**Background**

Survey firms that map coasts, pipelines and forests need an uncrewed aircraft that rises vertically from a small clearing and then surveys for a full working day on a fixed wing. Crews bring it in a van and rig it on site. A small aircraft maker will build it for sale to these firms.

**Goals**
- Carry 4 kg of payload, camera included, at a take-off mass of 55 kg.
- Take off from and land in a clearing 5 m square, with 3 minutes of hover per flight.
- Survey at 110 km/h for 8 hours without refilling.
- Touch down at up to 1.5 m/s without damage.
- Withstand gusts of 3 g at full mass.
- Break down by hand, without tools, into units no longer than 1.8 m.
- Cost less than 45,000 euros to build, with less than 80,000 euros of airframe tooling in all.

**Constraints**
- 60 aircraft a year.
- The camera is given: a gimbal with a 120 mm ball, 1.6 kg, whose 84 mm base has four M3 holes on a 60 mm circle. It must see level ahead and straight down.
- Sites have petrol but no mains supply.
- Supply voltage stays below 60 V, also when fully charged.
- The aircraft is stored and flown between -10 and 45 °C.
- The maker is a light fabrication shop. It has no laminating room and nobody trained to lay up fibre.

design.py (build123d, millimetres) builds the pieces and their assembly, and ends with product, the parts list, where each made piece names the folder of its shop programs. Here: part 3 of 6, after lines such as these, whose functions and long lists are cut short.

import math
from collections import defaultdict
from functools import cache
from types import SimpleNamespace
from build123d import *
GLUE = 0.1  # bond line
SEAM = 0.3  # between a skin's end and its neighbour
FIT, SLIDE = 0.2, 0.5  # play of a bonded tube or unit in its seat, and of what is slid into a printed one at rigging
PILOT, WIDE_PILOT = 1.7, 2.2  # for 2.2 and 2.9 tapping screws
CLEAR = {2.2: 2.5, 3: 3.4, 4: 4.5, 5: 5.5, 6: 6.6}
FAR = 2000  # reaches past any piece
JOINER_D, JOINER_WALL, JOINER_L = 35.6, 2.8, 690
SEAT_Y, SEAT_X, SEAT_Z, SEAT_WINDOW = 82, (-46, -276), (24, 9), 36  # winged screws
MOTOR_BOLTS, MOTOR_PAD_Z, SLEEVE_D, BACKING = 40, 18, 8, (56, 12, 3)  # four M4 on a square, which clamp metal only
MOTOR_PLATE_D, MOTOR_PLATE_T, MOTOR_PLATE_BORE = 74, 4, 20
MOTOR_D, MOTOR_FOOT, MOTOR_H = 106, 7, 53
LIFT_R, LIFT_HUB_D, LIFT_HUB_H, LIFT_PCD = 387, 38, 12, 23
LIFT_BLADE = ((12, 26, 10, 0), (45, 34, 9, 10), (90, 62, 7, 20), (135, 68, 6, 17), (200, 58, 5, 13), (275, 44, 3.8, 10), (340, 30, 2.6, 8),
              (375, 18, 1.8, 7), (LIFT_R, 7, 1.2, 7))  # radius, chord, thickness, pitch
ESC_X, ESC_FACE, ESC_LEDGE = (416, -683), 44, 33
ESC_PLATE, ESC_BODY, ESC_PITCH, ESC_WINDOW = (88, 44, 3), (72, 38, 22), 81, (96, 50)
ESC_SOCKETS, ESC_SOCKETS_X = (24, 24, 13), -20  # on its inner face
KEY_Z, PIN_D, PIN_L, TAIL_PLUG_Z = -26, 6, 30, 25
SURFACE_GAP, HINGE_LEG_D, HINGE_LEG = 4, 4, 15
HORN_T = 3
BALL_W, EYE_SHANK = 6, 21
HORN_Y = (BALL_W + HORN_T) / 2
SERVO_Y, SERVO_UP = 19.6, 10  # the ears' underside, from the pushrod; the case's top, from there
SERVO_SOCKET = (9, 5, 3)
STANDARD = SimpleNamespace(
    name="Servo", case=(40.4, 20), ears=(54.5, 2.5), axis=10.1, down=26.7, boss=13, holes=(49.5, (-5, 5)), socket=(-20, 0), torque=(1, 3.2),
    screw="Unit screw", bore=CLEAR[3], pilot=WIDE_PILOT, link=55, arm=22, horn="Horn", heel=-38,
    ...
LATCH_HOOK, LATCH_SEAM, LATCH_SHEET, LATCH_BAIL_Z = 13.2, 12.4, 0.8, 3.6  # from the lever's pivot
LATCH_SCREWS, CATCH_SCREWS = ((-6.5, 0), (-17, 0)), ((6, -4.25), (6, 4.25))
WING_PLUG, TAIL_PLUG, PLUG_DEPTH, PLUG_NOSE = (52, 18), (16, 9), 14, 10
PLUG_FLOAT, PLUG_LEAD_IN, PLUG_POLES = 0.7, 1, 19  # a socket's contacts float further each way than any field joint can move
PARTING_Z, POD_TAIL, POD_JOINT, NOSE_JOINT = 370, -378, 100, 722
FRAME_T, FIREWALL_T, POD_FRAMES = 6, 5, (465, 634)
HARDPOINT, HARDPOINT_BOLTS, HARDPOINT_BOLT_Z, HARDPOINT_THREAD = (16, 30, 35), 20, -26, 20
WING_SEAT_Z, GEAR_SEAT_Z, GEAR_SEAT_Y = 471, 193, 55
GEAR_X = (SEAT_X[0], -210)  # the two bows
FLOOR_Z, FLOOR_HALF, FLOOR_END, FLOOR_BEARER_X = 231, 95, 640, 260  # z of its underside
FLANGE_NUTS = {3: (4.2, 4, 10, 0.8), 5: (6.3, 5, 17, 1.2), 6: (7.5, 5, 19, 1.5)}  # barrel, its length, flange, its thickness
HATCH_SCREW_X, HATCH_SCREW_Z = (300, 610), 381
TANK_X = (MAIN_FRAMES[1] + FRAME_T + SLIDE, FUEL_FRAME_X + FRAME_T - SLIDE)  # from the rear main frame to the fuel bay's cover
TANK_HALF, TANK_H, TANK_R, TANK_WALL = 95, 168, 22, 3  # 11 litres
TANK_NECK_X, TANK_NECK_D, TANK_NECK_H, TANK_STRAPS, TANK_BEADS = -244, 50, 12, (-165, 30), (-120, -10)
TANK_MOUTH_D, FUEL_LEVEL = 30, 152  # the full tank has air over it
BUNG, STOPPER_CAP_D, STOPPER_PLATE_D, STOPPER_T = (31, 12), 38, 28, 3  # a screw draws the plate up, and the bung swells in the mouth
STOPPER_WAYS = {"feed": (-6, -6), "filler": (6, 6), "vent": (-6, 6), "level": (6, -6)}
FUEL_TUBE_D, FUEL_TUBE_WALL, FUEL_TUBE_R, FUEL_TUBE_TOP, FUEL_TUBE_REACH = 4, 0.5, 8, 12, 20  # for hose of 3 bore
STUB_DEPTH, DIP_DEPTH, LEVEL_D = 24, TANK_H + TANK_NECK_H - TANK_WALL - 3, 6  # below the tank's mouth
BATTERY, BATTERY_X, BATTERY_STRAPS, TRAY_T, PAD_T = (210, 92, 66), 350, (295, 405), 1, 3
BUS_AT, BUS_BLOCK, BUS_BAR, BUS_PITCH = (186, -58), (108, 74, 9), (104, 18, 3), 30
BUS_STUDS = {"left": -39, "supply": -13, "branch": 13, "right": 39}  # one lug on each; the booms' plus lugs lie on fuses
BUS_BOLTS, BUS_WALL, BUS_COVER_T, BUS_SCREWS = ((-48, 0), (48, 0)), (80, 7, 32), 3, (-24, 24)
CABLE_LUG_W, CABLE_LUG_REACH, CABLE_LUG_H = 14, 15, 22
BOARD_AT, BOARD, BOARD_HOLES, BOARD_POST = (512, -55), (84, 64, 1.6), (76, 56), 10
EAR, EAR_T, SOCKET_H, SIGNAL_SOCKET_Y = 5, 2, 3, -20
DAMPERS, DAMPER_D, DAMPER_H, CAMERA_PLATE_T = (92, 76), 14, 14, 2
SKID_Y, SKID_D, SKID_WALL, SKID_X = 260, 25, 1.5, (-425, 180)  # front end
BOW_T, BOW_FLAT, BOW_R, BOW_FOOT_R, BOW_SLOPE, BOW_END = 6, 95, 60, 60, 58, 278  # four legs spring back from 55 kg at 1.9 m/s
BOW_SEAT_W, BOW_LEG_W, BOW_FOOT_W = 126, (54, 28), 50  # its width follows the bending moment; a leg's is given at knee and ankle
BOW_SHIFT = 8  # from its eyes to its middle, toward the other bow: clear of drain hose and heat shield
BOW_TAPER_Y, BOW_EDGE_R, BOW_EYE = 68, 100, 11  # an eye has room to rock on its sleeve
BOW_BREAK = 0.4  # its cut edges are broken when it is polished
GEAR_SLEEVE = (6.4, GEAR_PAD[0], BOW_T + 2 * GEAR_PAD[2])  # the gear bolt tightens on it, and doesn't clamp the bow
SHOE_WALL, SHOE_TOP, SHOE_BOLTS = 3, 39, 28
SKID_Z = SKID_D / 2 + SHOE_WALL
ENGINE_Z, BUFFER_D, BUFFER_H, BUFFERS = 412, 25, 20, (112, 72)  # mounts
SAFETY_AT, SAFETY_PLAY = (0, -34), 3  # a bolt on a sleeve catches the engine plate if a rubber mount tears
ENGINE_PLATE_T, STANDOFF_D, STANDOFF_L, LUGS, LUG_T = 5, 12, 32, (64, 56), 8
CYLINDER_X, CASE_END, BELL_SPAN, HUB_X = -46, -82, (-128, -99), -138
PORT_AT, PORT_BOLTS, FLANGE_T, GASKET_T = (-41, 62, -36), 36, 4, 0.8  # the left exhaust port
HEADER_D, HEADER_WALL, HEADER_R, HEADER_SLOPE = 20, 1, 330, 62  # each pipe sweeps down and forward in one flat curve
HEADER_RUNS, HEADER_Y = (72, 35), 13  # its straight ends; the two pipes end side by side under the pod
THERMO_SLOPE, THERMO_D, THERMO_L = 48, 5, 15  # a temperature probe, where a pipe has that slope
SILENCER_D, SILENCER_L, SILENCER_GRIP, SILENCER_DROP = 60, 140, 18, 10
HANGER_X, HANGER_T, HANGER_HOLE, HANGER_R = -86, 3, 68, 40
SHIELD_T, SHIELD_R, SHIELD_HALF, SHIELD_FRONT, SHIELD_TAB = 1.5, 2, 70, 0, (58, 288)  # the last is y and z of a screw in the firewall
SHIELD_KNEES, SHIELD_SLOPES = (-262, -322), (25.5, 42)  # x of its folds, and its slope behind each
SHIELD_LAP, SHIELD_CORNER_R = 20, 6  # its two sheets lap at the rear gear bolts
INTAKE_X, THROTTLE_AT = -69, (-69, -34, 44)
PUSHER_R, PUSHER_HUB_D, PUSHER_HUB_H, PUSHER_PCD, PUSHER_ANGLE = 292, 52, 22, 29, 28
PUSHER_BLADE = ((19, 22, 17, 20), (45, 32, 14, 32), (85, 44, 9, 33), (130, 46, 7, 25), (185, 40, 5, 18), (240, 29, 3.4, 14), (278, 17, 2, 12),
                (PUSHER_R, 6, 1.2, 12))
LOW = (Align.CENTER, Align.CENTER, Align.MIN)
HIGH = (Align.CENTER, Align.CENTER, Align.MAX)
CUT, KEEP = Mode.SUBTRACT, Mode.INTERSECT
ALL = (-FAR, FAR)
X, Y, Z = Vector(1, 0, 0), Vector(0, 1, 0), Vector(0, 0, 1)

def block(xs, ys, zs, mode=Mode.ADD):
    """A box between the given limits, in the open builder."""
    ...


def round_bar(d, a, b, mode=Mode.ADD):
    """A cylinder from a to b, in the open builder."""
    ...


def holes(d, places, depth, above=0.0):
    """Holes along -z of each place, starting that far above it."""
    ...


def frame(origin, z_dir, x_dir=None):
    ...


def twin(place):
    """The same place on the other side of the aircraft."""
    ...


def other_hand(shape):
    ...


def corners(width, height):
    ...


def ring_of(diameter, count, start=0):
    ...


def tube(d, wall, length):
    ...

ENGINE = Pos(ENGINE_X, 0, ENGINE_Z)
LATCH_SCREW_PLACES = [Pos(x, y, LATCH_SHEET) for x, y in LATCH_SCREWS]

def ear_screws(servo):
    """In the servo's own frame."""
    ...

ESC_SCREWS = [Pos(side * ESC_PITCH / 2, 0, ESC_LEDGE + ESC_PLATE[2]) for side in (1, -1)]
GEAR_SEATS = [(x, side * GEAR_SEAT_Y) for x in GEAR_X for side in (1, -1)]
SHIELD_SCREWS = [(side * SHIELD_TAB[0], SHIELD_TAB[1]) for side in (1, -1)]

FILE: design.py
def make_hardpoint():
    """Bolted to a main frame or the gear frame; takes a wing screw or a gear bolt in its top face."""
    with BuildPart() as part:
        Box(*HARDPOINT, align=HIGH)
        fillet(part.edges().filter_by(Axis.Z), 3)
        Hole(2.5)
        Hole(3, HARDPOINT_THREAD)  # M6
        holes(CLEAR[4], [frame((HARDPOINT[0] / 2, side * HARDPOINT_BOLTS / 2, HARDPOINT_BOLT_Z), X) for side in (1, -1)], HARDPOINT[0])
    return part.part


LUG_DEPTH = 12


def make_hatch_lug():
    """Stands on a longeron behind the hatch's side; z points out along the thumb screw."""
    with BuildPart() as part:
        foot = PARTING_Z + FRAME_T / 2 + GLUE - HATCH_SCREW_Z
        with BuildSketch(Plane.YZ):  # the foot slopes as the side leans
            Polygon((foot + 0.05, 0), (foot + 0.3, -LUG_DEPTH), (6, -LUG_DEPTH), (6, -1.5), (4.5, 0), align=None)
        extrude(amount=11, both=True)
        Hole(2.5)  # M4 insert
    return part.part


def tank_body(inset=0.0):
    with BuildPart() as part:
        block((TANK_X[0] + inset, TANK_X[1] - inset), (inset - TANK_HALF, TANK_HALF - inset), (inset, TANK_H - inset))
        fillet(part.edges(), TANK_R - inset)
        with Locations((TANK_NECK_X, 0, TANK_H - 20)):
            Cylinder(TANK_NECK_D / 2 - inset, 20 + TANK_NECK_H - inset, align=LOW)
        fillet(part.edges().sort_by(Axis.Z)[-1], 6 - inset)
        for x in TANK_BEADS:  # beads stiffen the flat sides
            for side in (1, -1):
                with Locations(frame((x, side * (TANK_HALF + 10), TANK_H / 2), Z)):
                    Cylinder(15 + inset, TANK_H + 2, mode=CUT)
    return part.part

def make_tank():
    with BuildPart() as part:
        add(tank_body())
        add(tank_body(TANK_WALL), mode=CUT)
        holes(TANK_MOUTH_D, [Pos(TANK_NECK_X, 0, TANK_H + TANK_NECK_H)], TANK_WALL + 1)
    return part.part


def stopper_disc(d, thickness, play, centre):
    """With ways for the three tubes and the level probe, so much wider than these, and a hole for the screw."""
    with BuildPart() as part:
        with BuildSketch():
            Circle(d / 2)
            Circle(centre / 2, mode=CUT)
            for name, at in STOPPER_WAYS.items():
                with Locations(at):
                    Circle(((LEVEL_D if name == "level" else FUEL_TUBE_D) + play) / 2, mode=CUT)
        extrude(amount=thickness)
    return part.part


def make_stopper_cap():
    return stopper_disc(STOPPER_CAP_D, STOPPER_T, FIT, CLEAR[4])


def make_stopper_bung():
    return stopper_disc(*BUNG, -FIT, 4 - FIT)


def make_stopper_plate():
    return stopper_disc(STOPPER_PLATE_D, STOPPER_T, FIT, 4)  # M4


def fuel_tube(depth):
    """Rises through the stopper and turns toward +y."""
    with BuildPart() as part:
        with BuildLine(Plane.YZ) as path:
            FilletPolyline((0, -depth), (0, FUEL_TUBE_TOP), (FUEL_TUBE_REACH, FUEL_TUBE_TOP), radius=FUEL_TUBE_R)
        with BuildSketch(Plane.XY.offset(-depth)):
            Circle(FUEL_TUBE_D / 2)
            Circle(FUEL_TUBE_D / 2 - FUEL_TUBE_WALL, mode=CUT)
        sweep(path=path.line)
    return part.part


def make_stopper_tube():
    """For the feed and the vent."""
    return fuel_tube(STUB_DEPTH)


def make_dip_tube():
    """The tank is filled and emptied through it."""
    return fuel_tube(DIP_DEPTH)


TRAY_WALL, TRAY_R = 24, 1.5


def make_battery_tray():
    half = BATTERY[0] / 2 + TRAY_R + TRAY_T / 2
    with BuildPart() as part:
        with BuildSketch(Plane.XZ):
            with BuildLine():
                FilletPolyline((-half, TRAY_WALL), (-half, TRAY_T / 2), (half, TRAY_T / 2), (half, TRAY_WALL), radius=TRAY_R + TRAY_T / 2)
            trace(line_width=TRAY_T)
        extrude(amount=FLOOR_HALF - 1, both=True)
    return part.part


def make_bus_block():
    """Insulates the two bus bars, and keeps their bolts' heads from turning; no clamping force passes through it."""
    with BuildPart() as part:
        Box(*BUS_BLOCK, align=LOW)
        fillet(part.edges().filter_by(Axis.Z), 4)
        with Locations((0, 0, BUS_BLOCK[2])):
            Box(*BUS_WALL, align=LOW)
        with BuildSketch(Plane.XY.offset(BUS_BLOCK[2])):
            with Locations(*[(x, side * BUS_PITCH / 2) for x in BUS_STUDS.values() for side in (1, -1)]):
                RegularPolygon((HEX_BOLT[0] + SLIDE) / 2, 6, major_radius=False)
        extrude(amount=-HEX_BOLT[1] - FIT, mode=CUT)
        holes(WIDE_PILOT, [Pos(x, 0, BUS_BLOCK[2] + BUS_WALL[2]) for x in BUS_SCREWS], 9)
        holes(WIDE_PILOT, [Pos(x, side * BUS_PITCH / 2, BUS_BLOCK[2]) for x in BUS_SCREWS for side in (1, -1)], BUS_BLOCK[2])
        with Locations(*[(x, y, BUS_BLOCK[2]) for x, y in BUS_BOLTS]):
            CounterBoreHole(CLEAR[3] / 2, 3.5, BUS_BLOCK[2] - EAR_T)
    return part.part


def make_bus_cover():
    """Keeps tools and fingers off the bars; the leads rise through its slots."""
    with BuildPart() as part:
        with BuildSketch():
            RectangleRounded(*BUS_BLOCK[:2], 4)
            with Locations(*[(x, side * BUS_BLOCK[1] / 2) for x in BUS_STUDS.values() for side in (1, -1)]):
                SlotCenterToCenter(BUS_BLOCK[1] - BUS_PITCH - 2 * CABLE_LUG_REACH, CABLE_LUG_W, rotation=90, mode=CUT)
            with Locations(*[(x, 0) for x in BUS_SCREWS]):
                Circle(CLEAR[3] / 2, mode=CUT)
        extrude(amount=BUS_COVER_T)
    return part.part


def make_bus_bar():
    with BuildPart() as part:
        with BuildSketch():
            RectangleRounded(*BUS_BAR[:2], 3)
            with Locations(*[(x, 0) for x in BUS_STUDS.values()]):
                Circle(CLEAR[6] / 2, mode=CUT)
            with Locations(*[(x, 0) for x in BUS_SCREWS]):
                Circle(CLEAR[3] / 2, mode=CUT)
        extrude(amount=BUS_BAR[2])
    return part.part


def make_power_board():
    with BuildPart() as part:
        with BuildSketch():
            Rectangle(*BOARD[:2])
            with GridLocations(*BOARD_HOLES, 2, 2):
                Circle(1.6, mode=CUT)
        extrude(amount=BOARD[2])
    return part.part


# ================================================================ landing gear
BOW_TOP, BOW_FOOT = GEAR_SEAT_Z - GEAR_SLEEVE[2] / 2, SHOE_TOP + BOW_T / 2  # its centre line
KNEE_SETBACK, ANKLE_SETBACK = (radius * math.tan(math.radians(BOW_SLOPE / 2)) for radius in (BOW_R, BOW_FOOT_R))
BOW_KNEE = BOW_FLAT + KNEE_SETBACK
BOW_ANKLE = BOW_KNEE + (BOW_TOP - BOW_FOOT) / math.tan(math.radians(BOW_SLOPE))
LEG_START = BOW_FLAT + BOW_R * math.radians(BOW_SLOPE)  # along the centre line, from the middle
LEG_END = LEG_START + (BOW_TOP - BOW_FOOT) / math.sin(math.radians(BOW_SLOPE)) - KNEE_SETBACK - ANKLE_SETBACK
FOOT_START = LEG_END + BOW_FOOT_R * math.radians(BOW_SLOPE)
FOOT_END = FOOT_START + BOW_END - BOW_ANKLE - ANKLE_SETBACK
BOW_HOLES = [(BOW_SHIFT, side * GEAR_SEAT_Y, BOW_EYE) for side in (1, -1)] + [(x, side * SKID_Y, CLEAR[5]) for side in (1, -1) for x in (-SHOE_BOLTS / 2,
        SHOE_BOLTS / 2)]


def bow_edge():
    """One edge of the flat blank: x along the bow from its middle, y across it."""
    half = [(run, width / 2) for run, width in zip((BOW_TAPER_Y, LEG_START, LEG_END, FOOT_START, FOOT_END), (BOW_SEAT_W, *BOW_LEG_W, BOW_FOOT_W, BOW_FOOT_W))]
    with BuildLine() as edge:
        FilletPolyline(*[(-x, y) for x, y in reversed(half)], *half, radius=BOW_EDGE_R)
    return edge.wire()


def make_gear_bow():
    """A tapered leaf spring. It rocks on rubber pads at both seats, so that its middle springs with its legs and doesn't prise the hardpoints."""
    half = [(BOW_KNEE, BOW_TOP), (BOW_ANKLE, BOW_FOOT), (BOW_END, BOW_FOOT)]
    edges = bow_edge().edges()
    with BuildPart() as part:
        with BuildLine(Plane.YZ) as path:
            FilletPolyline(*[(-y, z) for y, z in reversed(half)], *half, radius=(BOW_FOOT_R, BOW_R, BOW_R, BOW_FOOT_R))
        for edge in edges:  # its width
            for point in edge.positions([k / 6 for k in range(7)]):
                share = (point.X + FOOT_END) / (2 * FOOT_END)
                with BuildSketch(Plane(path.wire() @ share, x_dir=X, z_dir=path.wire() % share)):
                    Rectangle(2 * point.Y, 2 * BOW_T)
            loft()
        with BuildSketch(Plane((0, -BOW_END, BOW_FOOT), x_dir=X, z_dir=Y)):  # its thickness
            Rectangle(2 * BOW_SEAT_W, BOW_T)
        sweep(path=path.line, mode=KEEP)
        lengthwise = part.edges().filter_by(Axis.X, reverse=True).filter_by(lambda edge: abs(edge.length - BOW_T) > 0.01)
        crosswise = part.edges().filter_by(Axis.X).group_by(Axis.Y)
        chamfer(lengthwise + crosswise[0] + crosswise[-1], BOW_BREAK)
        for x, y, d in BOW_HOLES:
            holes(d, [Pos(x, y, GEAR_SEAT_Z)], GEAR_SEAT_Z)
    return part.part


def make_skid():
    return tube(SKID_D, SKID_WALL, SKID_X[1] - SKID_X[0])


def make_skid_shoe():
    with BuildPart() as part:
        with BuildSketch(Plane.YZ):
            with Locations((0, SKID_Z)):
                Circle(SKID_Z)
            with Locations((0, SHOE_TOP)):
                Rectangle(20, SHOE_TOP - SKID_Z, align=(Align.CENTER, Align.MAX))
            with Locations((0, SKID_Z)):
                Circle((SKID_D + FIT) / 2, mode=CUT)
        extrude(amount=BOW_FOOT_W / 2, both=True)
        holes(6, [Pos(side * SHOE_BOLTS / 2, 0, SHOE_TOP) for side in (1, -1)], 9.5)  # M5 inserts
    return part.part


# ================================================================ engine installation
THROTTLE = twin(Pos(THROTTLE_AT) * Rot(180, 0, 0))  # the frame of its pushrod, drawn on the left and mirrored
BRACKET_T, BRACKET_Y = 2, THROTTLE_AT[1] + SERVO_Y  # its web lies under the servo's ears
BRACKET_Z, BRACKET_WAIST, BRACKET_BOLTS = (29.5, 54), 43, ((-2, 36), (9, 36))
THROTTLE_SERVO_X = THROTTLE_AT[0] + STANDARD.link + STANDARD.axis - STANDARD.case[0] / 2  # the middle of its case
BRACKET_EARS = [(THROTTLE_SERVO_X + end * STANDARD.holes[0] / 2, THROTTLE_AT[2] + z) for end in (1, -1) for z in STANDARD.holes[1]]
PLATE_CORNER, PLATE_BORE = BUFFER_D / 2, 36


def make_engine_plate():
    """Lies between the rubber mounts and the standoffs: y across, z up."""
    with BuildPart() as part:
        with BuildSketch():
            RectangleRounded(BUFFERS[0] + 2 * PLATE_CORNER, BUFFERS[1] + 2 * PLATE_CORNER, PLATE_CORNER)
            Circle(PLATE_BORE / 2, mode=CUT)
            with Locations(*corners(*BUFFERS)):
                Circle(CLEAR[6] / 2, mode=CUT)
            with Locations(*corners(*LUGS)):
                Circle(CLEAR[5] / 2, mode=CUT)
            with Locations(SAFETY_AT):
                Circle(STANDOFF_D / 2 + SAFETY_PLAY, mode=CUT)
            with Locations(*BRACKET_BOLTS):
                Circle(CLEAR[3] / 2, mode=CUT)
        extrude(amount=ENGINE_PLATE_T)
    return part.part


def make_throttle_bracket():
    """Reaches aft from the engine plate, and holds the throttle servo in a window over the crankcase."""
    web, flange, half = BRACKET_Y + BRACKET_T / 2, STANDOFF_L - BRACKET_T / 2, STANDARD.ears[0] / 2 + 2
    with BuildPart() as part:
        with BuildSketch(Plane.XY.offset(BRACKET_Z[0])):
            with BuildLine():
                FilletPolyline((THROTTLE_SERVO_X - half, web), (flange, web), (flange, BRACKET_BOLTS[1][0] + 6), radius=1.5 * BRACKET_T)
            trace(line_width=BRACKET_T)
        extrude(amount=BRACKET_Z[1] - BRACKET_Z[0])
        block((THROTTLE_SERVO_X + half, FAR), ALL, (BRACKET_WAIST, FAR), CUT)
        with Locations((THROTTLE_SERVO_X, web, THROTTLE_AT[2] - STANDARD.case[1] / 2 - SEAM)):
            Box(STANDARD.case[0] + 2 * SEAM, 2 * BRACKET_T, 40, align=LOW, mode=CUT)
        holes(CLEAR[3], [frame((x, BRACKET_Y, z), -Y) for x, z in BRACKET_EARS], BRACKET_T)
        holes(CLEAR[3], [frame((STANDOFF_L, y, z), X) for y, z in BRACKET_BOLTS], BRACKET_T)
    return part.part


def make_engine_standoff():
    with BuildPart() as part:
        Cylinder(STANDOFF_D / 2, STANDOFF_L, align=LOW)
        chamfer(part.edges().filter_by(GeomType.CIRCLE), 0.5)
        with Locations((0, 0, STANDOFF_L)):
            Hole(CLEAR[5] / 2)
    return part.part


def port_plate(bore, thickness):
    with BuildPart() as part:
        with BuildSketch():
            SlotCenterToCenter(PORT_BOLTS, 14, rotation=90)
            Circle(HEADER_D / 2 + 5)
            Circle(bore / 2, mode=CUT)
            with GridLocations(0, PORT_BOLTS, 1, 2):
                Circle(CLEAR[5] / 2, mode=CUT)
        extrude(amount=thickness)
    return part.part


def make_exhaust_flange():
    return port_plate(HEADER_D + FIT, FLANGE_T)


def make_exhaust_gasket():
    return port_plate(HEADER_D - 2 * HEADER_WALL, GASKET_T)  # 1 thick as bought, and drawn as the flange squeezes it


def header_place(slope):
    """On a header's curve, where it has that slope: x along the pipe, z toward its underside. The pipe starts at the origin."""
    centre = Rot(0, HEADER_SLOPE, 0) * Pos(HEADER_RUNS[0], 0, HEADER_R)
    return centre * Rot(0, slope - HEADER_SLOPE, 0) * Pos(0, 0, -HEADER_R) * Rot(180, 0, 0)


HEADER_END = (header_place(0) * Pos(HEADER_RUNS[1], 0, 0)).position
HEADER_LEAN = math.degrees(math.asin((PORT_AT[1] - HEADER_Y) / -HEADER_END.Z))
HEADERS = [Pos(PORT_AT[0], side * PORT_AT[1], PORT_AT[2]) * Rot(-side * HEADER_LEAN, 0, 0) for side in (1, -1)]
PORT = Rot(0, HEADER_SLOPE + 90, 0) * Pos(0, 0, -GASKET_T - 1)  # the engine's face, z along the pipe, which starts 1 inside its flange
THERMO = header_place(THERMO_SLOPE) * Pos(0, 0, HEADER_D / 2)


def make_exhaust_header():
    with BuildPart() as part:
        with BuildLine() as path:
            Line((0, 0, 0), header_place(HEADER_SLOPE).position)
            ThreePointArc(*[header_place(slope).position for slope in (HEADER_SLOPE, HEADER_SLOPE / 2, 0)])
            Line(header_place(0).position, HEADER_END)
        with BuildSketch(Plane(Rot(0, HEADER_SLOPE + 90, 0))):
            Circle(HEADER_D / 2)
            Circle(HEADER_D / 2 - HEADER_WALL, mode=CUT)
        sweep(path=path.line)
        holes(THERMO_D + FIT, [THERMO], 3, 1)
    return part.part


SHIELD_Z = GEAR_SEAT_Z - GEAR_SLEEVE[2] - SHIELD_T  # the belly shield's underside
SHIELD_LAP_X = (GEAR_X[1] - SHIELD_LAP / 2, GEAR_X[1] + SHIELD_LAP / 2)


def make_belly_shield():
    """Bright sheet between the silencer and the belly, clamped to the sleeves under both gear bows."""
    with BuildPart() as part:
        with BuildSketch():
            with Locations((SHIELD_FRONT, 0)):
                RectangleRounded(SHIELD_FRONT - SHIELD_LAP_X[0], 2 * SHIELD_HALF, SHIELD_CORNER_R, align=(Align.MAX, Align.CENTER))
            with Locations(*GEAR_SEATS):
                Circle(CLEAR[6] / 2, mode=CUT)
        extrude(amount=SHIELD_T)
    return part.part


def shield_line():
    """The middle of the sheet in x and z: level, up between the pipes and the belly, and upright on the firewall."""
    points = [(x, SHIELD_Z - SHIELD_T / 2) for x in (SHIELD_LAP_X[1], SHIELD_KNEES[0])]
    for x, slope in zip((SHIELD_KNEES[1], POD_TAIL - SHIELD_T / 2), SHIELD_SLOPES):
        points.append((x, points[-1][1] + (points[-1][0] - x) * math.tan(math.radians(slope))))
    return [*points, (points[-1][0], SHIELD_TAB[1] + 7)]


def make_heat_shield():
    """Bright sheet between the headers and the belly, from the rear gear bolts to the firewall."""
    with BuildPart() as part:
        with BuildSketch(Plane.XZ):
            with BuildLine():
                FilletPolyline(*shield_line(), radius=SHIELD_R + SHIELD_T / 2)
            trace(line_width=SHIELD_T)
        extrude(amount=SHIELD_HALF, both=True)
        holes(CLEAR[6], [Pos(x, y, SHIELD_Z) for x, y in GEAR_SEATS[2:]], SHIELD_T)
        holes(CLEAR[3], [frame((POD_TAIL, y, z), X) for y, z in SHIELD_SCREWS], SHIELD_T)
    return part.part


HEADER_MOUTH = (ENGINE * HEADERS[0] * Pos(HEADER_END)).position  # the left one's
SILENCER_Z = HEADER_MOUTH.Z - SILENCER_DROP
HANGER_FRONT, HANGER_HALF, HANGER_NECK = SEAT_X[0] + 10, GEAR_SEAT_Y + 10, HANGER_X + 12
HANGER_PLAN = [(HANGER_FRONT, HANGER_HALF), (2 * SEAT_X[0] - HANGER_FRONT, HANGER_HALF), (HANGER_NECK, HANGER_R)]


def make_silencer_hanger():
    """Hangs under the front gear bolts, and carries the silencer in a silicone ring."""
    top = SHIELD_Z - HANGER_T / 2
    with BuildPart() as part:
        with BuildSketch(Plane.XZ):
            with BuildLine():
                FilletPolyline((HANGER_FRONT, top), (HANGER_X, top), (HANGER_X, SILENCER_Z), radius=1.5 * HANGER_T)
            trace(line_width=HANGER_T)
        extrude(amount=HANGER_HALF, both=True)
        with BuildSketch():
            half = [*HANGER_PLAN, (HANGER_X - HANGER_T, HANGER_R)]
            Polygon(*half, *[(x, -y) for x, y in reversed(half)], align=None)
        extrude(amount=GEAR_SEAT_Z, mode=KEEP)
        ends = [(HANGER_X + side * HANGER_T / 2, 0, SILENCER_Z) for side in (1, -1)]
        round_bar(2 * HANGER_R, *ends)
        round_bar(HANGER_HOLE, *ends, CUT)
        holes(CLEAR[6], [Pos(x, y, SHIELD_Z) for x, y in GEAR_SEATS[:2]], HANGER_T)
    return part.part


# ================================================================ bought: fasteners
SCREW_HEADS = {"TAPPING": {2.2: (4.2, 1.83), 2.9: (5.5, 2.41)}, "ISO4762": {3: (5.5, 3), 4: (7, 4), 5: (8.5, 5), 6: (10, 6)},
               "ISO7380": {4: (7.6, 2.2), 6: (10.5, 3.3)}}
NUTS = {3: (5.5, 4), 4: (7, 5), 5: (8, 6.2)}  # ISO 10511: across flats, height
WASHERS = {4: (4.3, 9, 0.8), 6: (6.4, 12, 1.6)}  # ISO 7089: bore, outside, thickness
WEDGE_WASHER, WIDE_WASHER = (5.4, 9, 2.2), (5.3, 25, 1.5)  # M5; the first is a glued pair
HEX_BOLT, HEX_NUT_H, CONE_WASHER = (10, 4), 5.2, (6.4, 14, 1.5)  # M6: across flats and head; the DIN 6796 washer is drawn pressed flat
PITCH = {3: 0.5, 4: 0.7, 5: 0.8, 6: 1}


def make_screw(kind, d, length):
    across, high = SCREW_HEADS[kind][d]
    crown = {"TAPPING": 0.4, "ISO4762": 0.1, "ISO7380": 0.8}[kind] * high
    tip, point = (0.1 * d, 0.8 * d) if kind == "TAPPING" else (0.38 * d, 0.12 * d)
    with BuildPart() as part:
        with BuildSketch(Plane.XZ):
            Polygon((0, -length), (tip, -length), (d / 2, point - length), (d / 2, 0), (across / 2, 0), (across / 2, high - crown),
                    (across / 2 - crown, high), (0, high), align=None)
        revolve(axis=Axis.Z)
        with BuildSketch(Plane.XY.offset(high)):
            if kind == "TAPPING":
                Rectangle(0.5 * across, 0.12 * across)
                Rectangle(0.12 * across, 0.5 * across)
            else:
                RegularPolygon((0.8 if kind == "ISO4762" else 0.65) * d / 2, 6, major_radius=False)
        extrude(amount=-high / 2, mode=CUT)
    return part.part


def hexagon(flats, height, bore):
    with BuildPart() as part:
        with BuildSketch():
            RegularPolygon(flats / 2, 6, major_radius=False)
            Circle(bore / 2, mode=CUT)
        extrude(amount=height)
    return part.part


def make_hex_bolt(length):
    with BuildPart() as part:
        Cylinder(3, length, align=HIGH)
        chamfer(part.edges().group_by(Axis.Z)[0], 0.6)
        with BuildSketch():
            RegularPolygon(HEX_BOLT[0] / 2, 6, major_radius=False)
        extrude(amount=HEX_BOLT[1])
    return part.part


def make_hex_nut():
    return hexagon(HEX_BOLT[0], HEX_NUT_H, 6)


def make_lock_nut(d):
    flats, high = NUTS[d]
    with BuildPart() as part:
        add(hexagon(flats, 0.65 * high, d))
        Cylinder(0.46 * flats, high, align=LOW)
        Hole(d / 2)
    return part.part


def make_jam_nut():
    return hexagon(5.5, 2.4, 3)


def make_antenna_nut():
    return hexagon(8, 2, 6)


def make_panel_nut():
    return hexagon(14, 2, 12)


def make_washer(bore, outside, thickness):
    return tube(outside, (outside - bore) / 2, thickness)


def make_flange_nut(d):
    """Bonded into a panel whose back can't be reached; its flange lies on z = 0."""
    barrel, length, flange, thickness = FLANGE_NUTS[d]
    with BuildPart() as part:
        Cylinder(flange / 2, thickness, align=LOW)
        Cylinder(barrel / 2, length, align=HIGH)
        Hole(d / 2)
    return part.part


def make_board_standoff():
    return hexagon(5.5, BOARD_POST, 3)


def make_insert(d, length):
    with BuildPart() as part:
        Cylinder((d + 1) / 2, length, align=HIGH)
        Hole(d / 2)
    return part.part


def make_pin():
    with BuildPart() as part:
        Cylinder(PIN_D / 2, PIN_L, align=LOW)
        chamfer(part.edges().filter_by(GeomType.CIRCLE), 0.6)
    return part.part


WING_SCREW_L = (55, 40)  # front and rear
WING_SCREW_BOSS, WING_SCREW_SPAN, WING_SCREW_H = (13, 11, 8), 33, 17  # DIN 316 M6


def make_wing_screw(length):
    with BuildPart() as part:
        Cone(WING_SCREW_BOSS[0] / 2, WING_SCREW_BOSS[1] / 2, WING_SCREW_BOSS[2], align=LOW)
        for side in (1, -1):
            with BuildSketch(Plane.XZ):
                with Locations((side * (WING_SCREW_SPAN / 2 - 5.5), WING_SCREW_H - 5.5)):
                    Circle(5.5)
                Polygon((side * 1.5, 1.5), (side * 4, 1.5), (side * 14.5, 7.5), (side * 7, 15), (side * 1.5, 7), align=None)
            extrude(amount=1.65, both=True)
        Cylinder(3, length, align=HIGH)
        chamfer(part.edges().group_by(Axis.Z)[0], 0.6)
    return part.part


def make_thumb_screw():
    with BuildPart() as part:
        Cylinder(2, 10, align=HIGH)
        Cylinder(8, 3.5, align=LOW)
        chamfer(part.edges().filter_by(GeomType.CIRCLE).group_by(Axis.Z)[-1], 0.5)
    return part.part


def make_joiner():
    with BuildPart() as part:
        add(tube(JOINER_D, JOINER_WALL, JOINER_L))
        chamfer(part.edges().filter_by(GeomType.CIRCLE).group_by(SortBy.RADIUS)[-1], 1)
    return part.part


def make_skid_plug():
    with BuildPart() as part:
        Cylinder(SKID_D / 2, 4, align=LOW)
        fillet(part.edges().filter_by(GeomType.CIRCLE).sort_by(Axis.Z)[-1], 2)
        Cylinder(SKID_D / 2 - SKID_WALL + 0.5, 13, align=HIGH)  # its wall is squeezed 14% in the tube
        Cylinder(SKID_D / 2 - SKID_WALL - 3, 13, align=HIGH, mode=CUT)
    return part.part


MOUNTS = {"buffer": (BUFFER_D, BUFFER_H, 6, 2), "damper": (DAMPER_D, DAMPER_H, 3, 1)}  # diameter, height, thread, plate
MOUNT_THREAD, BUFFER_STUD = {"buffer": 6, "damper": 5}, 18


def make_mount_plate(kind):
    d, _, thread, plate = MOUNTS[kind]
    with BuildPart() as part:
        Cylinder(d / 2 - 0.3, plate, align=LOW)
        Cylinder(0.78 * thread, MOUNT_THREAD[kind] + 1, align=LOW)
        Cylinder(thread / 2, MOUNT_THREAD[kind], align=LOW, mode=CUT)
    return part.part


def make_buffer_stud():
    _, _, thread, plate = MOUNTS["buffer"]
    with BuildPart() as part:
        Cylinder(BUFFER_D / 2 - 0.3, plate, align=LOW)
        Cylinder(thread / 2, BUFFER_STUD, align=HIGH)
        chamfer(part.edges().group_by(Axis.Z)[0], 0.12 * thread)
    return part.part


def make_buffer_plate():
    with BuildPart() as part:
        with Locations(frame((0, 0, BUFFER_H), -Z, X)):
            add(make_mount_plate("buffer"))
    return part.part


def make_mount_rubber(kind):
    d, high, thread, plate = MOUNTS[kind]
    with BuildPart() as part:
        round_bar(d, (0, 0, plate), (0, 0, high - plate))
        with Locations(*[(0, 0, z) for z in ((high,) if kind == "buffer" else (0, high))]):
            Cylinder(0.78 * thread + 0.02, 2 * MOUNT_THREAD[kind] + 2.04, mode=CUT)
    return part.part


# ================================================================ bought: latches, plugs, hinges and linkage
LATCH_PIVOT_Z, LATCH_TOP, LATCH_TAIL, LATCH_BASE_W, LATCH_LEVER_W = 5, 8.8, -25, 7.5, 9.4
BAIL_D, BAIL_W, BAIL_PIVOT = 1.8, 15, -4


def make_latch_base():
    with BuildPart() as part:
        block((-21, 2.7), (-LATCH_BASE_W / 2, LATCH_BASE_W / 2), (0, LATCH_PIVOT_Z))
        round_bar(5.4, (0, -LATCH_BASE_W / 2, LATCH_PIVOT_Z), (0, LATCH_BASE_W / 2, LATCH_PIVOT_Z))
        block((-FAR, -2.7), ALL, (LATCH_SHEET, 20), CUT)
        block(ALL, (LATCH_SHEET - LATCH_BASE_W / 2, LATCH_BASE_W / 2 - LATCH_SHEET), (LATCH_SHEET, 20), CUT)
        round_bar(2, (0, -5.3, LATCH_PIVOT_Z), (0, 5.3, LATCH_PIVOT_Z))  # rivet
        holes(2.7, LATCH_SCREW_PLACES, 1)
    return part.part


def make_latch_lever():
    with BuildPart() as part:
        with BuildSketch(Plane.XZ):
            Polygon((0, LATCH_TOP), (-21, LATCH_TOP), (LATCH_TAIL, LATCH_TOP + 1.6), (LATCH_TAIL, LATCH_TOP + 0.8), (-21, LATCH_TOP - LATCH_SHEET),
                    (-18, 7.2), (-5, 1.8), (0, 1.3), align=None)
            with Locations((0, LATCH_PIVOT_Z)):
                Circle(LATCH_TOP - LATCH_PIVOT_Z - 0.1)
        extrude(amount=LATCH_LEVER_W / 2, both=True)
        inner = (LATCH_SHEET - LATCH_LEVER_W / 2, LATCH_LEVER_W / 2 - LATCH_SHEET)
        block(ALL, inner, (0, LATCH_TOP - LATCH_SHEET), CUT)
        block((0, 10), inner, (0, 20), CUT)
        round_bar(2.1, (0, -10, LATCH_PIVOT_Z), (0, 10, LATCH_PIVOT_Z), CUT)
        round_bar(BAIL_D + 0.1, (BAIL_PIVOT, -10, LATCH_BAIL_Z), (BAIL_PIVOT, 10, LATCH_BAIL_Z), CUT)
        holes(4.8, LATCH_SCREW_PLACES, 0, 20)
    return part.part


def make_latch_bail():
    y, end, inside = (BAIL_W - BAIL_D) / 2, LATCH_HOOK + BAIL_D / 2, LATCH_LEVER_W / 2 - LATCH_SHEET
    with BuildPart() as part:
        with BuildLine(Plane.XY.offset(LATCH_BAIL_Z)) as path:
            FilletPolyline((BAIL_PIVOT, -inside), (BAIL_PIVOT, -y), (end, -y), (end, y), (BAIL_PIVOT, y), (BAIL_PIVOT, inside), radius=1.4)
        with BuildSketch(Plane((BAIL_PIVOT, -inside, LATCH_BAIL_Z), z_dir=Y)):
            Circle(BAIL_D / 2)
        sweep(path=path.line)
    return part.part


def make_latch_catch():
    curl = LATCH_BAIL_Z + 0.75 * BAIL_D
    with BuildPart() as part:
        with BuildSketch():
            with Locations((0.2, 0)):
                RectangleRounded(9.3, BAIL_W, 1.2, align=(Align.MIN, Align.CENTER))
        extrude(amount=LATCH_SHEET)
        with BuildSketch(Plane.XZ):
            Polygon((1, 0), (1, LATCH_SHEET), (0, LATCH_SHEET), (0, curl), (0.5, curl + 1.3), (BAIL_D, curl + BAIL_D), (BAIL_D, curl + 2.6),
                    (0, curl + 1.9), (-LATCH_SHEET, curl), (-LATCH_SHEET, 0), align=None)
        extrude(amount=3.75, both=True)
        holes(2.7, [Pos(x, y, LATCH_SHEET) for x, y in CATCH_SCREWS], 1)
    return part.part


def plug_nose(size, play, mode):
    """The keyed nose that a plug pushes into its socket, in the open builder."""
    with BuildSketch() as outline:
        Rectangle(size[0] - 4 + 2 * play, size[1] - 4 + 2 * play)
        chamfer(outline.vertices().group_by(Axis.X)[-1], 1.5)
    extrude(outline.sketch, PLUG_NOSE + play, -Z, mode=mode)


def make_plug(size):
    with BuildPart() as part:
        Box(*size, PLUG_DEPTH, align=LOW)
        plug_nose(size, 0, Mode.ADD)
        chamfer(part.edges().group_by(Axis.Z)[0], PLUG_LEAD_IN)
    return part.part


def make_socket(size):
    with BuildPart() as part:
        Box(*size, PLUG_DEPTH, align=HIGH)
        plug_nose(size, PLUG_FLOAT, CUT)
    return part.part


KNUCKLE_D, HINGE_PIN_D = 4.8, 1.5  # the barbs that key a hinge's legs in their epoxy are not drawn


def make_hinge_fork():
    with BuildPart() as part:
        round_bar(HINGE_LEG_D, (1, 0, 0), (HINGE_LEG, 0, 0))
        round_bar(KNUCKLE_D, (0, -2.2, 0), (0, 2.2, 0))
        round_bar(KNUCKLE_D + 0.4, (0, -1.05, 0), (0, 1.05, 0), CUT)
        round_bar(HINGE_PIN_D, (0, -2.2, 0), (0, 2.2, 0))
    return part.part


def make_hinge_eye():
    with BuildPart() as part:
        round_bar(HINGE_LEG_D, (-3, 0, 0), (-HINGE_LEG, 0, 0))
        block((-4, 0), (-1, 1), (-1.5, 1.5))
        round_bar(KNUCKLE_D, (0, -1, 0), (0, 1, 0))
        round_bar(HINGE_PIN_D + 0.1, (0, -2, 0), (0, 2, 0), CUT)
    return part.part


SERVO_BOSS_H, SPLINE_D = 1.6, 5.9  # 25-tooth spline
ARM_Z = SERVO_Y - HORN_Y - HORN_T / 2


def make_servo_case(servo):
    middle = servo.axis - servo.case[0] / 2
    with BuildPart() as part:
        with BuildSketch(Plane.XY.offset(-servo.down)):
            with Locations((middle, 0)):
                RectangleRounded(*servo.case, 1.5)
        extrude(amount=servo.down + SERVO_UP)
        with Locations((middle, 0, 0)):
            Box(servo.ears[0], servo.case[1] - 2, servo.ears[1], align=LOW)
        round_bar(servo.boss, (0, 0, SERVO_UP), (0, 0, SERVO_UP + SERVO_BOSS_H))
        with Locations((*servo.socket, SERVO_UP)):
            Box(*SERVO_SOCKET, align=LOW)
        holes(SPLINE_D + 0.1, [Pos(0, 0, SERVO_UP + SERVO_BOSS_H)], 8)
        holes(servo.bore, ear_screws(servo), servo.ears[1])  # through the eyelets in its ears
    return part.part


def lever(arm):
    """An arm along x with an M3 hole at its tip, in the open builder."""
    with BuildSketch(Plane.XY.offset(ARM_Z)) as outline:
        SlotCenterPoint((arm / 2, 0), (arm, 0), 7)
        Circle(5.5)
        with Locations((arm, 0)):
            Circle(1.5, mode=CUT)
    extrude(outline.sketch, HORN_T)


def make_servo_arm(servo):
    with BuildPart() as part:
        lever(servo.arm)
        round_bar(SPLINE_D, (0, 0, SERVO_UP + SERVO_BOSS_H - 7.9), (0, 0, ARM_Z))
        round_bar(9, (0, 0, SERVO_UP + SERVO_BOSS_H + 0.1), (0, 0, ARM_Z))
    return part.part


EYE_D, EYE_W, BALL_D, EYE_THREAD = 12, 4.5, 7.94, 10


def make_rod_end():
    with BuildPart() as part:
        round_bar(EYE_D, (0, -EYE_W / 2, 0), (0, EYE_W / 2, 0))
        round_bar(5.5, (0, 0, -5), (0, 0, -EYE_SHANK))
        round_bar(3, (0, 0, -EYE_SHANK), (0, 0, EYE_THREAD - EYE_SHANK), CUT)
        Sphere(BALL_D / 2 + 0.03, rotation=(90, 0, 0), mode=CUT)
    return part.part


def make_rod_end_ball():
    with BuildPart() as part:
        Sphere(BALL_D / 2, rotation=(90, 0, 0))
        block(ALL, (-BALL_W / 2, BALL_W / 2), ALL, KEEP)
        round_bar(3.05, (0, -BALL_W, 0), (0, BALL_W, 0), CUT)
    return part.part


def make_pushrod(length):
    with BuildPart() as part:
        Cylinder(1.5, length, align=HIGH)
    return part.part


# ================================================================ bought: lift drives
BELL_TOP, BELL_WALL, SHAFT_D, PILOT_D, HUB_THREAD = MOTOR_H - 4, 5, 15, 10, 12

def make_lift_stator():
    with BuildPart() as part:
        Cylinder(MOTOR_PLATE_D / 2, MOTOR_FOOT + 5, align=LOW)
        round_bar(36, (0, 0, 0), (0, 0, MOTOR_H - HUB_THREAD - 3.1))
        with BuildSketch(Plane.XY.offset(MOTOR_FOOT + 5)):  # wound teeth
            Circle(MOTOR_D / 2 - BELL_WALL - 0.5)
            with PolarLocations(MOTOR_D / 2 - BELL_WALL, 18):
                Rectangle(24, 2, mode=CUT)
        extrude(amount=24)
        holes(SHAFT_D + 0.1, [Pos(0, 0, MOTOR_H)], MOTOR_H - 4)
        holes(4, [frame((x, y, 0), -Z) for x, y in corners(MOTOR_BOLTS, MOTOR_BOLTS)], 9)
    return part.part


def make_lift_rotor():
    outer = MOTOR_D / 2
    with BuildPart() as part:
        with BuildSketch(Plane.XZ):
            Polygon((0, 4.1), (SHAFT_D / 2, 4.1), (SHAFT_D / 2, MOTOR_H - HUB_THREAD - 3), (LIFT_HUB_D / 2, MOTOR_H - HUB_THREAD - 3),
                    (LIFT_HUB_D / 2, BELL_TOP - 4),
                    (outer - BELL_WALL, BELL_TOP - 7), (outer - BELL_WALL, MOTOR_FOOT), (outer - 1, MOTOR_FOOT), (outer, MOTOR_FOOT + 1), (outer, BELL_TOP - 4),
                    (outer - 3, BELL_TOP - 1), (LIFT_HUB_D / 2 + 2, BELL_TOP), (LIFT_HUB_D / 2, MOTOR_H), (PILOT_D / 2, MOTOR_H),
                    (PILOT_D / 2, MOTOR_H + 5), (0, MOTOR_H + 5), align=None)
        revolve(axis=Axis.Z)
        with BuildSketch(Plane.XY.offset(BELL_TOP)):  # cooling windows
            with PolarLocations(35, 8):
                SlotOverall(20, 13)
        extrude(amount=-8, mode=CUT)
        holes(4, [Pos(x, y, MOTOR_H) for x, y in ring_of(LIFT_PCD, 4, 45)], HUB_THREAD)
    return part.part


def blade_section(radius, chord, thick, pitch, z):
    """It moves toward +y and pushes toward +z."""
    place = Pos(radius, 0, z) * Rot(pitch, 0, 0)
    sides = [[(0.4, 0), (0.3, 0.42), (0.05, 0.58), (-0.3, 0.38), (-0.6, 0)], [(0.4, 0), (0.3, -0.34), (0.05, -0.42), (-0.3, -0.24), (-0.6, 0)]]
    return place * Wire([Edge.make_spline([Vector(0, u * chord, v * thick) for u, v in side], parameters=list(range(5))) for side in sides])


def propeller(rows, count, hub_d, hub_h, pcd, bolts, hole):
    blade = Solid.make_loft([blade_section(*row, hub_h / 2) for row in rows])
    with BuildPart() as part:
        Cylinder(hub_d / 2, hub_h, align=LOW)
        with PolarLocations(0, count):
            add(blade)
        holes(hole, [Pos(x, y, hub_h) for x, y in ring_of(pcd, bolts, 180 / bolts)], hub_h)
        holes(PILOT_D + 0.1, [Pos(0, 0, hub_h)], hub_h)
    return part.part


@cache
def make_lift_prop_ccw():
    return propeller(LIFT_BLADE, 2, LIFT_HUB_D, LIFT_HUB_H, LIFT_PCD, 4, CLEAR[4])


def make_lift_prop_cw():
    return other_hand(make_lift_prop_ccw())


def make_pusher_prop():
    return propeller(PUSHER_BLADE, 3, PUSHER_HUB_D, PUSHER_HUB_H, PUSHER_PCD, 6, CLEAR[5])


def make_esc():
    top = ESC_LEDGE + ESC_PLATE[2]
    with BuildPart() as part:
        with Locations((0, 0, ESC_LEDGE)):
            Box(*ESC_BODY, align=HIGH)
            Box(*ESC_PLATE, align=LOW)
        with Locations((ESC_SOCKETS_X, 0, ESC_LEDGE - ESC_BODY[2])):
            Box(*ESC_SOCKETS, align=HIGH)
        with Locations((0, 0, top)):
            with GridLocations(5, 0, 15, 1):
                Box(1.6, ESC_PLATE[1], ESC_FACE - top, align=LOW)
        holes(CLEAR[3], ESC_SCREWS, ESC_PLATE[2])
    return part.part


# ================================================================ bought: engine with its starter-generator
CASE_D, NOSE_D, BELL_D, BELL_RIM, CRANK_D = 56, 42, 66, (70, 6), 17
WINDING_X = (BELL_SPAN[1] - 0.5, CASE_END - 3)
BARREL_D, BARREL_FOOT, BARREL_FINS, FIN_T = 42, (52, 44, 30), range(42, 91, 6), 1.6  # the foot is its length, height and y
HEAD_Y, HEAD_SIZE, HEAD_H, HEAD_FINS, HEAD_BOLTS = 94, (66, 60), 20, range(-24, 25, 6), (36, 36)
PLUG_CAP, PLUG_LEAD_Y, PLUG_LEAD_X = (17, 36), 128, -22  # over the M10 spark plug: its diameter and height; where its lead comes in
INTAKE_D, INTAKE_SPAN, CARBURETTOR, THROTTLE_SHAFT_D = 27, (57, 82), (28, 30), 5
PUMP_AT, PUMP_D, PUMP_H = (-3, -52, 0), 18, 16
NIPPLES = {"pump in": (PUMP_AT[0] + 17, PUMP_AT[1] - 8, 0), "pump out": (PUMP_AT[0], PUMP_AT[1] - 8, 17), "carburettor": (INTAKE_X - 9, -26, 33)}


def on_cylinder(y):
    return Plane((CYLINDER_X, y, 0), x_dir=X, z_dir=Y)


def cylinder():
    """The left barrel with its cooling fins, and its head, whose fins lie along the airstream."""
    with BuildPart() as part:
        round_bar(BARREL_D, (CYLINDER_X, 0, 0), (CYLINDER_X, HEAD_Y, 0))
        with BuildSketch(on_cylinder(0)):
            RectangleRounded(*BARREL_FOOT[:2], 8)
        extrude(amount=BARREL_FOOT[2])
        for end in (1, -1):  # transfer passages
            round_bar(16, (CYLINDER_X + end * 17, 0, 0), (CYLINDER_X + end * 17, BARREL_FINS[3], 0))
        for k, y in enumerate(BARREL_FINS):
            with BuildSketch(on_cylinder(y)):
                RectangleRounded(*(size - 2.5 * max(4 - k, 0) for size in HEAD_SIZE), 22)
            extrude(amount=FIN_T)
    with BuildPart() as head:
        with BuildSketch(on_cylinder(HEAD_Y)):
            RectangleRounded(*HEAD_SIZE, 22)
        extrude(amount=HEAD_H)
        fillet(head.faces().sort_by(Axis.Y)[-1].edges(), 9)
        for z in HEAD_FINS[1:]:
            block(ALL, (HEAD_Y + 5, FAR), (z - HEAD_FINS.step + FIN_T / 2, z - FIN_T / 2), CUT)
        holes(26, [on_cylinder(HEAD_Y + HEAD_H).location], HEAD_H - 6)
        round_bar(22, (CYLINDER_X, HEAD_Y, 0), (CYLINDER_X, HEAD_Y + 8, 0))
        for x, z in corners(*HEAD_BOLTS):
            round_bar(11, (CYLINDER_X + x, HEAD_Y + 6, z), (CYLINDER_X + x, FAR, z), CUT)
            round_bar(7, (CYLINDER_X + x, HEAD_Y, z), (CYLINDER_X + x, HEAD_Y + 11, z))
    return [part.part, head.part]


def make_engine():
    ports, left = [header * PORT for header in HEADERS], cylinder()
    with BuildPart() as part:
        with BuildSketch():
            Polygon((0, 0), (0, CASE_D / 2 - 4), (-12, CASE_D / 2), (CASE_END + 10, CASE_D / 2), (CASE_END, NOSE_D / 2), (WINDING_X[1], NOSE_D / 2),
                    (WINDING_X[1], 0), align=None)
        revolve(axis=Axis.X)
        with BuildSketch(Plane.YZ):  # four arms end in the lugs
            for lug in corners(*LUGS):
                SlotCenterPoint(Vector(lug) / 2, lug, 14)
        extrude(amount=-LUG_T)
        add([*left, *map(other_hand, left)])
        for port in ports:
            with Locations(port):
                block((-20, 20), (-PORT_BOLTS / 2 - 10, PORT_BOLTS / 2 + 10), (0, 30), CUT)
            with BuildSketch(Plane(port)):
                RectangleRounded(HEADER_D + 10, PORT_BOLTS + 14, 9)
            extrude(amount=-24)
        holes(HEADER_D - 2 * HEADER_WALL, ports, 20)
        holes(5, [port * Pos(0, end * PORT_BOLTS / 2, 0) for port in ports for end in (1, -1)], 12)
        round_bar(10, (PUMP_AT[0] - 2, 0, 0), (PUMP_AT[0] - 2, PUMP_AT[1], 0))  # brings the crankcase's pulses to the pump
        holes(CLEAR[5], [frame((-LUG_T, y, z), -X) for y, z in corners(*LUGS)], LUG_T)
        holes(CRANK_D + 0.1, [frame((WINDING_X[1], 0, 0), -X)], 70)
    return part.part


def make_plug_cap():
    """The screened cap of the left spark plug."""
    with BuildPart() as part:
        round_bar(PLUG_CAP[0], (CYLINDER_X, HEAD_Y + 8, 0), (CYLINDER_X, HEAD_Y + PLUG_CAP[1] + 8, 0))
        fillet(part.edges().filter_by(GeomType.CIRCLE).sort_by(Axis.Y)[-1], 3)
        round_bar(10, (CYLINDER_X, PLUG_LEAD_Y, 0), (PLUG_LEAD_X, PLUG_LEAD_Y, 0))
    return part.part


def make_fuel_pump():
    """A diaphragm pump with a strainer under its bright lid."""
    with BuildPart() as part:
        round_bar(PUMP_D, PUMP_AT, Vector(PUMP_AT) - Y * PUMP_H)
        fillet(part.edges().filter_by(GeomType.CIRCLE).sort_by(Axis.Y)[0], 2)
        for name in ("pump in", "pump out"):
            round_bar(4, (PUMP_AT[0], NIPPLES[name][1], PUMP_AT[2]), NIPPLES[name])
    return part.part


def make_intake():
    """The carburettor, on a reed housing that straddles the crankcase."""
    nipple = Vector(NIPPLES["carburettor"])
    with BuildPart() as part:
        for z, width in ((BARREL_FOOT[1] / 2 + 0.5, 46), (CASE_D / 2 + 6, CARBURETTOR[1] + 4), (INTAKE_SPAN[0], CARBURETTOR[1])):
            with BuildSketch(Plane.XY.offset(z)):
                with Locations((INTAKE_X, 0)):
                    RectangleRounded(CARBURETTOR[0], width, 6)
        loft(ruled=True)
        round_bar(CASE_D, (0, 0, 0), (HUB_X, 0, 0), CUT)
        round_bar(18, (INTAKE_X, 0, THROTTLE_AT[2]), (INTAKE_X - CARBURETTOR[0] / 2 - 6, 0, THROTTLE_AT[2]))  # lid of the metering diaphragm
        round_bar(10, (INTAKE_X, 0, THROTTLE_AT[2]), (INTAKE_X, THROTTLE_AT[1] + HORN_Y + HORN_T / 2 + 0.1, THROTTLE_AT[2]))
        round_bar(4, nipple + Y * 16, nipple)
        holes(INTAKE_D - 10, [Pos(INTAKE_X, 0, INTAKE_SPAN[0])], INTAKE_SPAN[0])
        round_bar(THROTTLE_SHAFT_D + 0.1, (INTAKE_X, 13, THROTTLE_AT[2]), (INTAKE_X, -40, THROTTLE_AT[2]), CUT)
    return part.part


def make_intake_stack():
    bore, outer, (foot, top) = INTAKE_D / 2 - 5, INTAKE_D / 2, INTAKE_SPAN
    with BuildPart() as part:
        with BuildSketch(Plane.XZ):
            Polygon((bore, foot), (outer, foot), (outer, top - 0.5), (outer - 0.5, top), (outer - 1.5, top), (bore + 1, top - 8), align=None)
        revolve(axis=Axis.Z)
    return part.part


def make_throttle_lever():
    """In the frame of a servo's arm."""
    with BuildPart() as part:
        lever(STANDARD.arm)
        round_bar(THROTTLE_SHAFT_D, (0, 0, ARM_Z), (0, 0, SERVO_Y + THROTTLE_AT[1] - 12.9))
    return part.part


def make_generator_winding():
    with BuildPart() as part:
        with BuildSketch(Plane.YZ.offset(WINDING_X[1])):
            Circle(BELL_D / 2 - 3)
            Circle(CRANK_D / 2 + 1, mode=CUT)
            with PolarLocations(BELL_D / 2 - 3, 12):
                Rectangle(20, 2, mode=CUT)
        extrude(amount=BELL_SPAN[0] + 6 - WINDING_X[1])
    return part.part


def make_crankshaft():
    """With the generator's bell and the propeller hub; z points aft from the engine's lugs."""
    near, far, hub = -BELL_SPAN[1], -BELL_SPAN[0], -HUB_X
    with BuildPart() as part:
        with BuildSketch(Plane.XZ):
            Polygon((0, -WINDING_X[1] - 69.9), (CRANK_D / 2, -WINDING_X[1] - 69.9), (CRANK_D / 2, far - 5.9), (BELL_D / 2 - 2.5, far - 5.9),
                    (BELL_D / 2 - 2.5, near), (BELL_D / 2, near), (BELL_D / 2, far - BELL_RIM[1]), (BELL_RIM[0] / 2, far - BELL_RIM[1]), (BELL_RIM[0] / 2, far - 1),
                    (BELL_RIM[0] / 2 - 1, far), (20, far), (20, hub), (PILOT_D / 2, hub), (PILOT_D / 2, hub + 15), (0, hub + 15), align=None)
        revolve(axis=Axis.Z)
        holes(5, [Pos(x, y, hub) for x, y in ring_of(PUSHER_PCD, 6, 30)], HUB_THREAD + 1)
    return part.part


def make_silencer():
    """Along z, from the two PTFE couplers that are clamped on the headers and let them move with the engine."""
    radius, can = SILENCER_D / 2, SILENCER_GRIP + 12
    with BuildPart() as part:
        round_bar(SILENCER_D, (0, 0, can), (0, 0, SILENCER_L))
        chamfer(part.edges().filter_by(GeomType.CIRCLE), 1)
        round_bar(20, (0, 0, SILENCER_L - 24), (radius + 10, 0, SILENCER_L - 24))
        for side in (1, -1):
            inlet = Vector(-SILENCER_DROP, side * HEADER_Y, 0)
            round_bar(HEADER_D + 4, inlet, inlet + Z * can)
            round_bar(HEADER_D + 5, inlet + Z * 3, inlet + Z * (SILENCER_GRIP - 3))  # the clamp's band
            round_bar(HEADER_D, inlet, inlet + Z * (can + 1), CUT)
        round_bar(SILENCER_D - 2, (0, 0, can + 1), (0, 0, SILENCER_L - 1), CUT)
        round_bar(18, (0, 0, SILENCER_L - 24), (radius + 10, 0, SILENCER_L - 24), CUT)
    return part.part


def make_silencer_ring():
    with BuildPart() as part:
        Cylinder(HANGER_HOLE / 2 + 3, HANGER_T + 6)
        fillet(part.edges().filter_by(GeomType.CIRCLE), 1.5)
        add(Pos(0, 0, -HANGER_T / 2) * tube(HANGER_HOLE + 8, 4, HANGER_T), mode=CUT)
        Cylinder(SILENCER_D / 2 - 0.5, HANGER_T + 6, mode=CUT)  # its wall is squeezed 11%
    return part.part


def make_thermo_probe():
    with BuildPart() as part:
        round_bar(THERMO_D, (0, 0, -HEADER_WALL), (0, 0, THERMO_L))
        round_bar(1.5, (0, 0, -HEADER_D / 2), (0, 0, 0))
        add(hexagon(7, 6, THERMO_D))
    return part.part


# ================================================================ bought: the tank's fittings, with z = 0 at its mouth
PICKUP_HOSE, PICKUP, BARB_L = (6, 3.6), (12, 22), 7  # outside and bore; the weight's diameter and length
VENT_VALVE, LEVEL_HEAD = (10, 12), (9, 10)


def make_pickup_hose():
    with BuildPart() as part:
        for d, mode in zip(PICKUP_HOSE, (Mode.ADD, CUT)):
            round_bar(d, (0, 0, BARB_L - STUB_DEPTH), (0, 0, PICKUP[1] - DIP_DEPTH), mode)
    return part.part


def make_pickup():
    """A weight with a felt filter; on its limp hose it follows the fuel."""
    with BuildPart() as part:
        round_bar(PICKUP[0], (0, 0, -DIP_DEPTH), (0, 0, PICKUP[1] - DIP_DEPTH))
        fillet(part.edges().filter_by(GeomType.CIRCLE), 2)
        round_bar(FUEL_TUBE_D, (0, 0, 2 - DIP_DEPTH), (0, 0, PICKUP[1] + BARB_L - DIP_DEPTH))
        round_bar(2.5, (0, 0, -DIP_DEPTH), (0, 0, 0), CUT)
    return part.part


def make_vent_valve():
    """Its float shuts the vent against slosh."""
    top = 4 - STUB_DEPTH
    with BuildPart() as part:
        round_bar(VENT_VALVE[0], (0, 0, top), (0, 0, top - VENT_VALVE[1]))
        chamfer(part.edges().filter_by(GeomType.CIRCLE), 1)
        holes(FUEL_TUBE_D + GLUE, [Pos(0, 0, top)], STUB_DEPTH + top)
        holes(2.5, [Pos(0, 0, top)], VENT_VALVE[1])
    return part.part


def make_level_probe():
    with BuildPart() as part:
        round_bar(LEVEL_D, (0, 0, -DIP_DEPTH), (0, 0, STOPPER_T))
        round_bar(LEVEL_HEAD[0], (0, 0, STOPPER_T), (0, 0, STOPPER_T + LEVEL_HEAD[1]))
        chamfer(part.edges().filter_by(GeomType.CIRCLE).sort_by(Axis.Z)[0], 0.5)
    return part.part
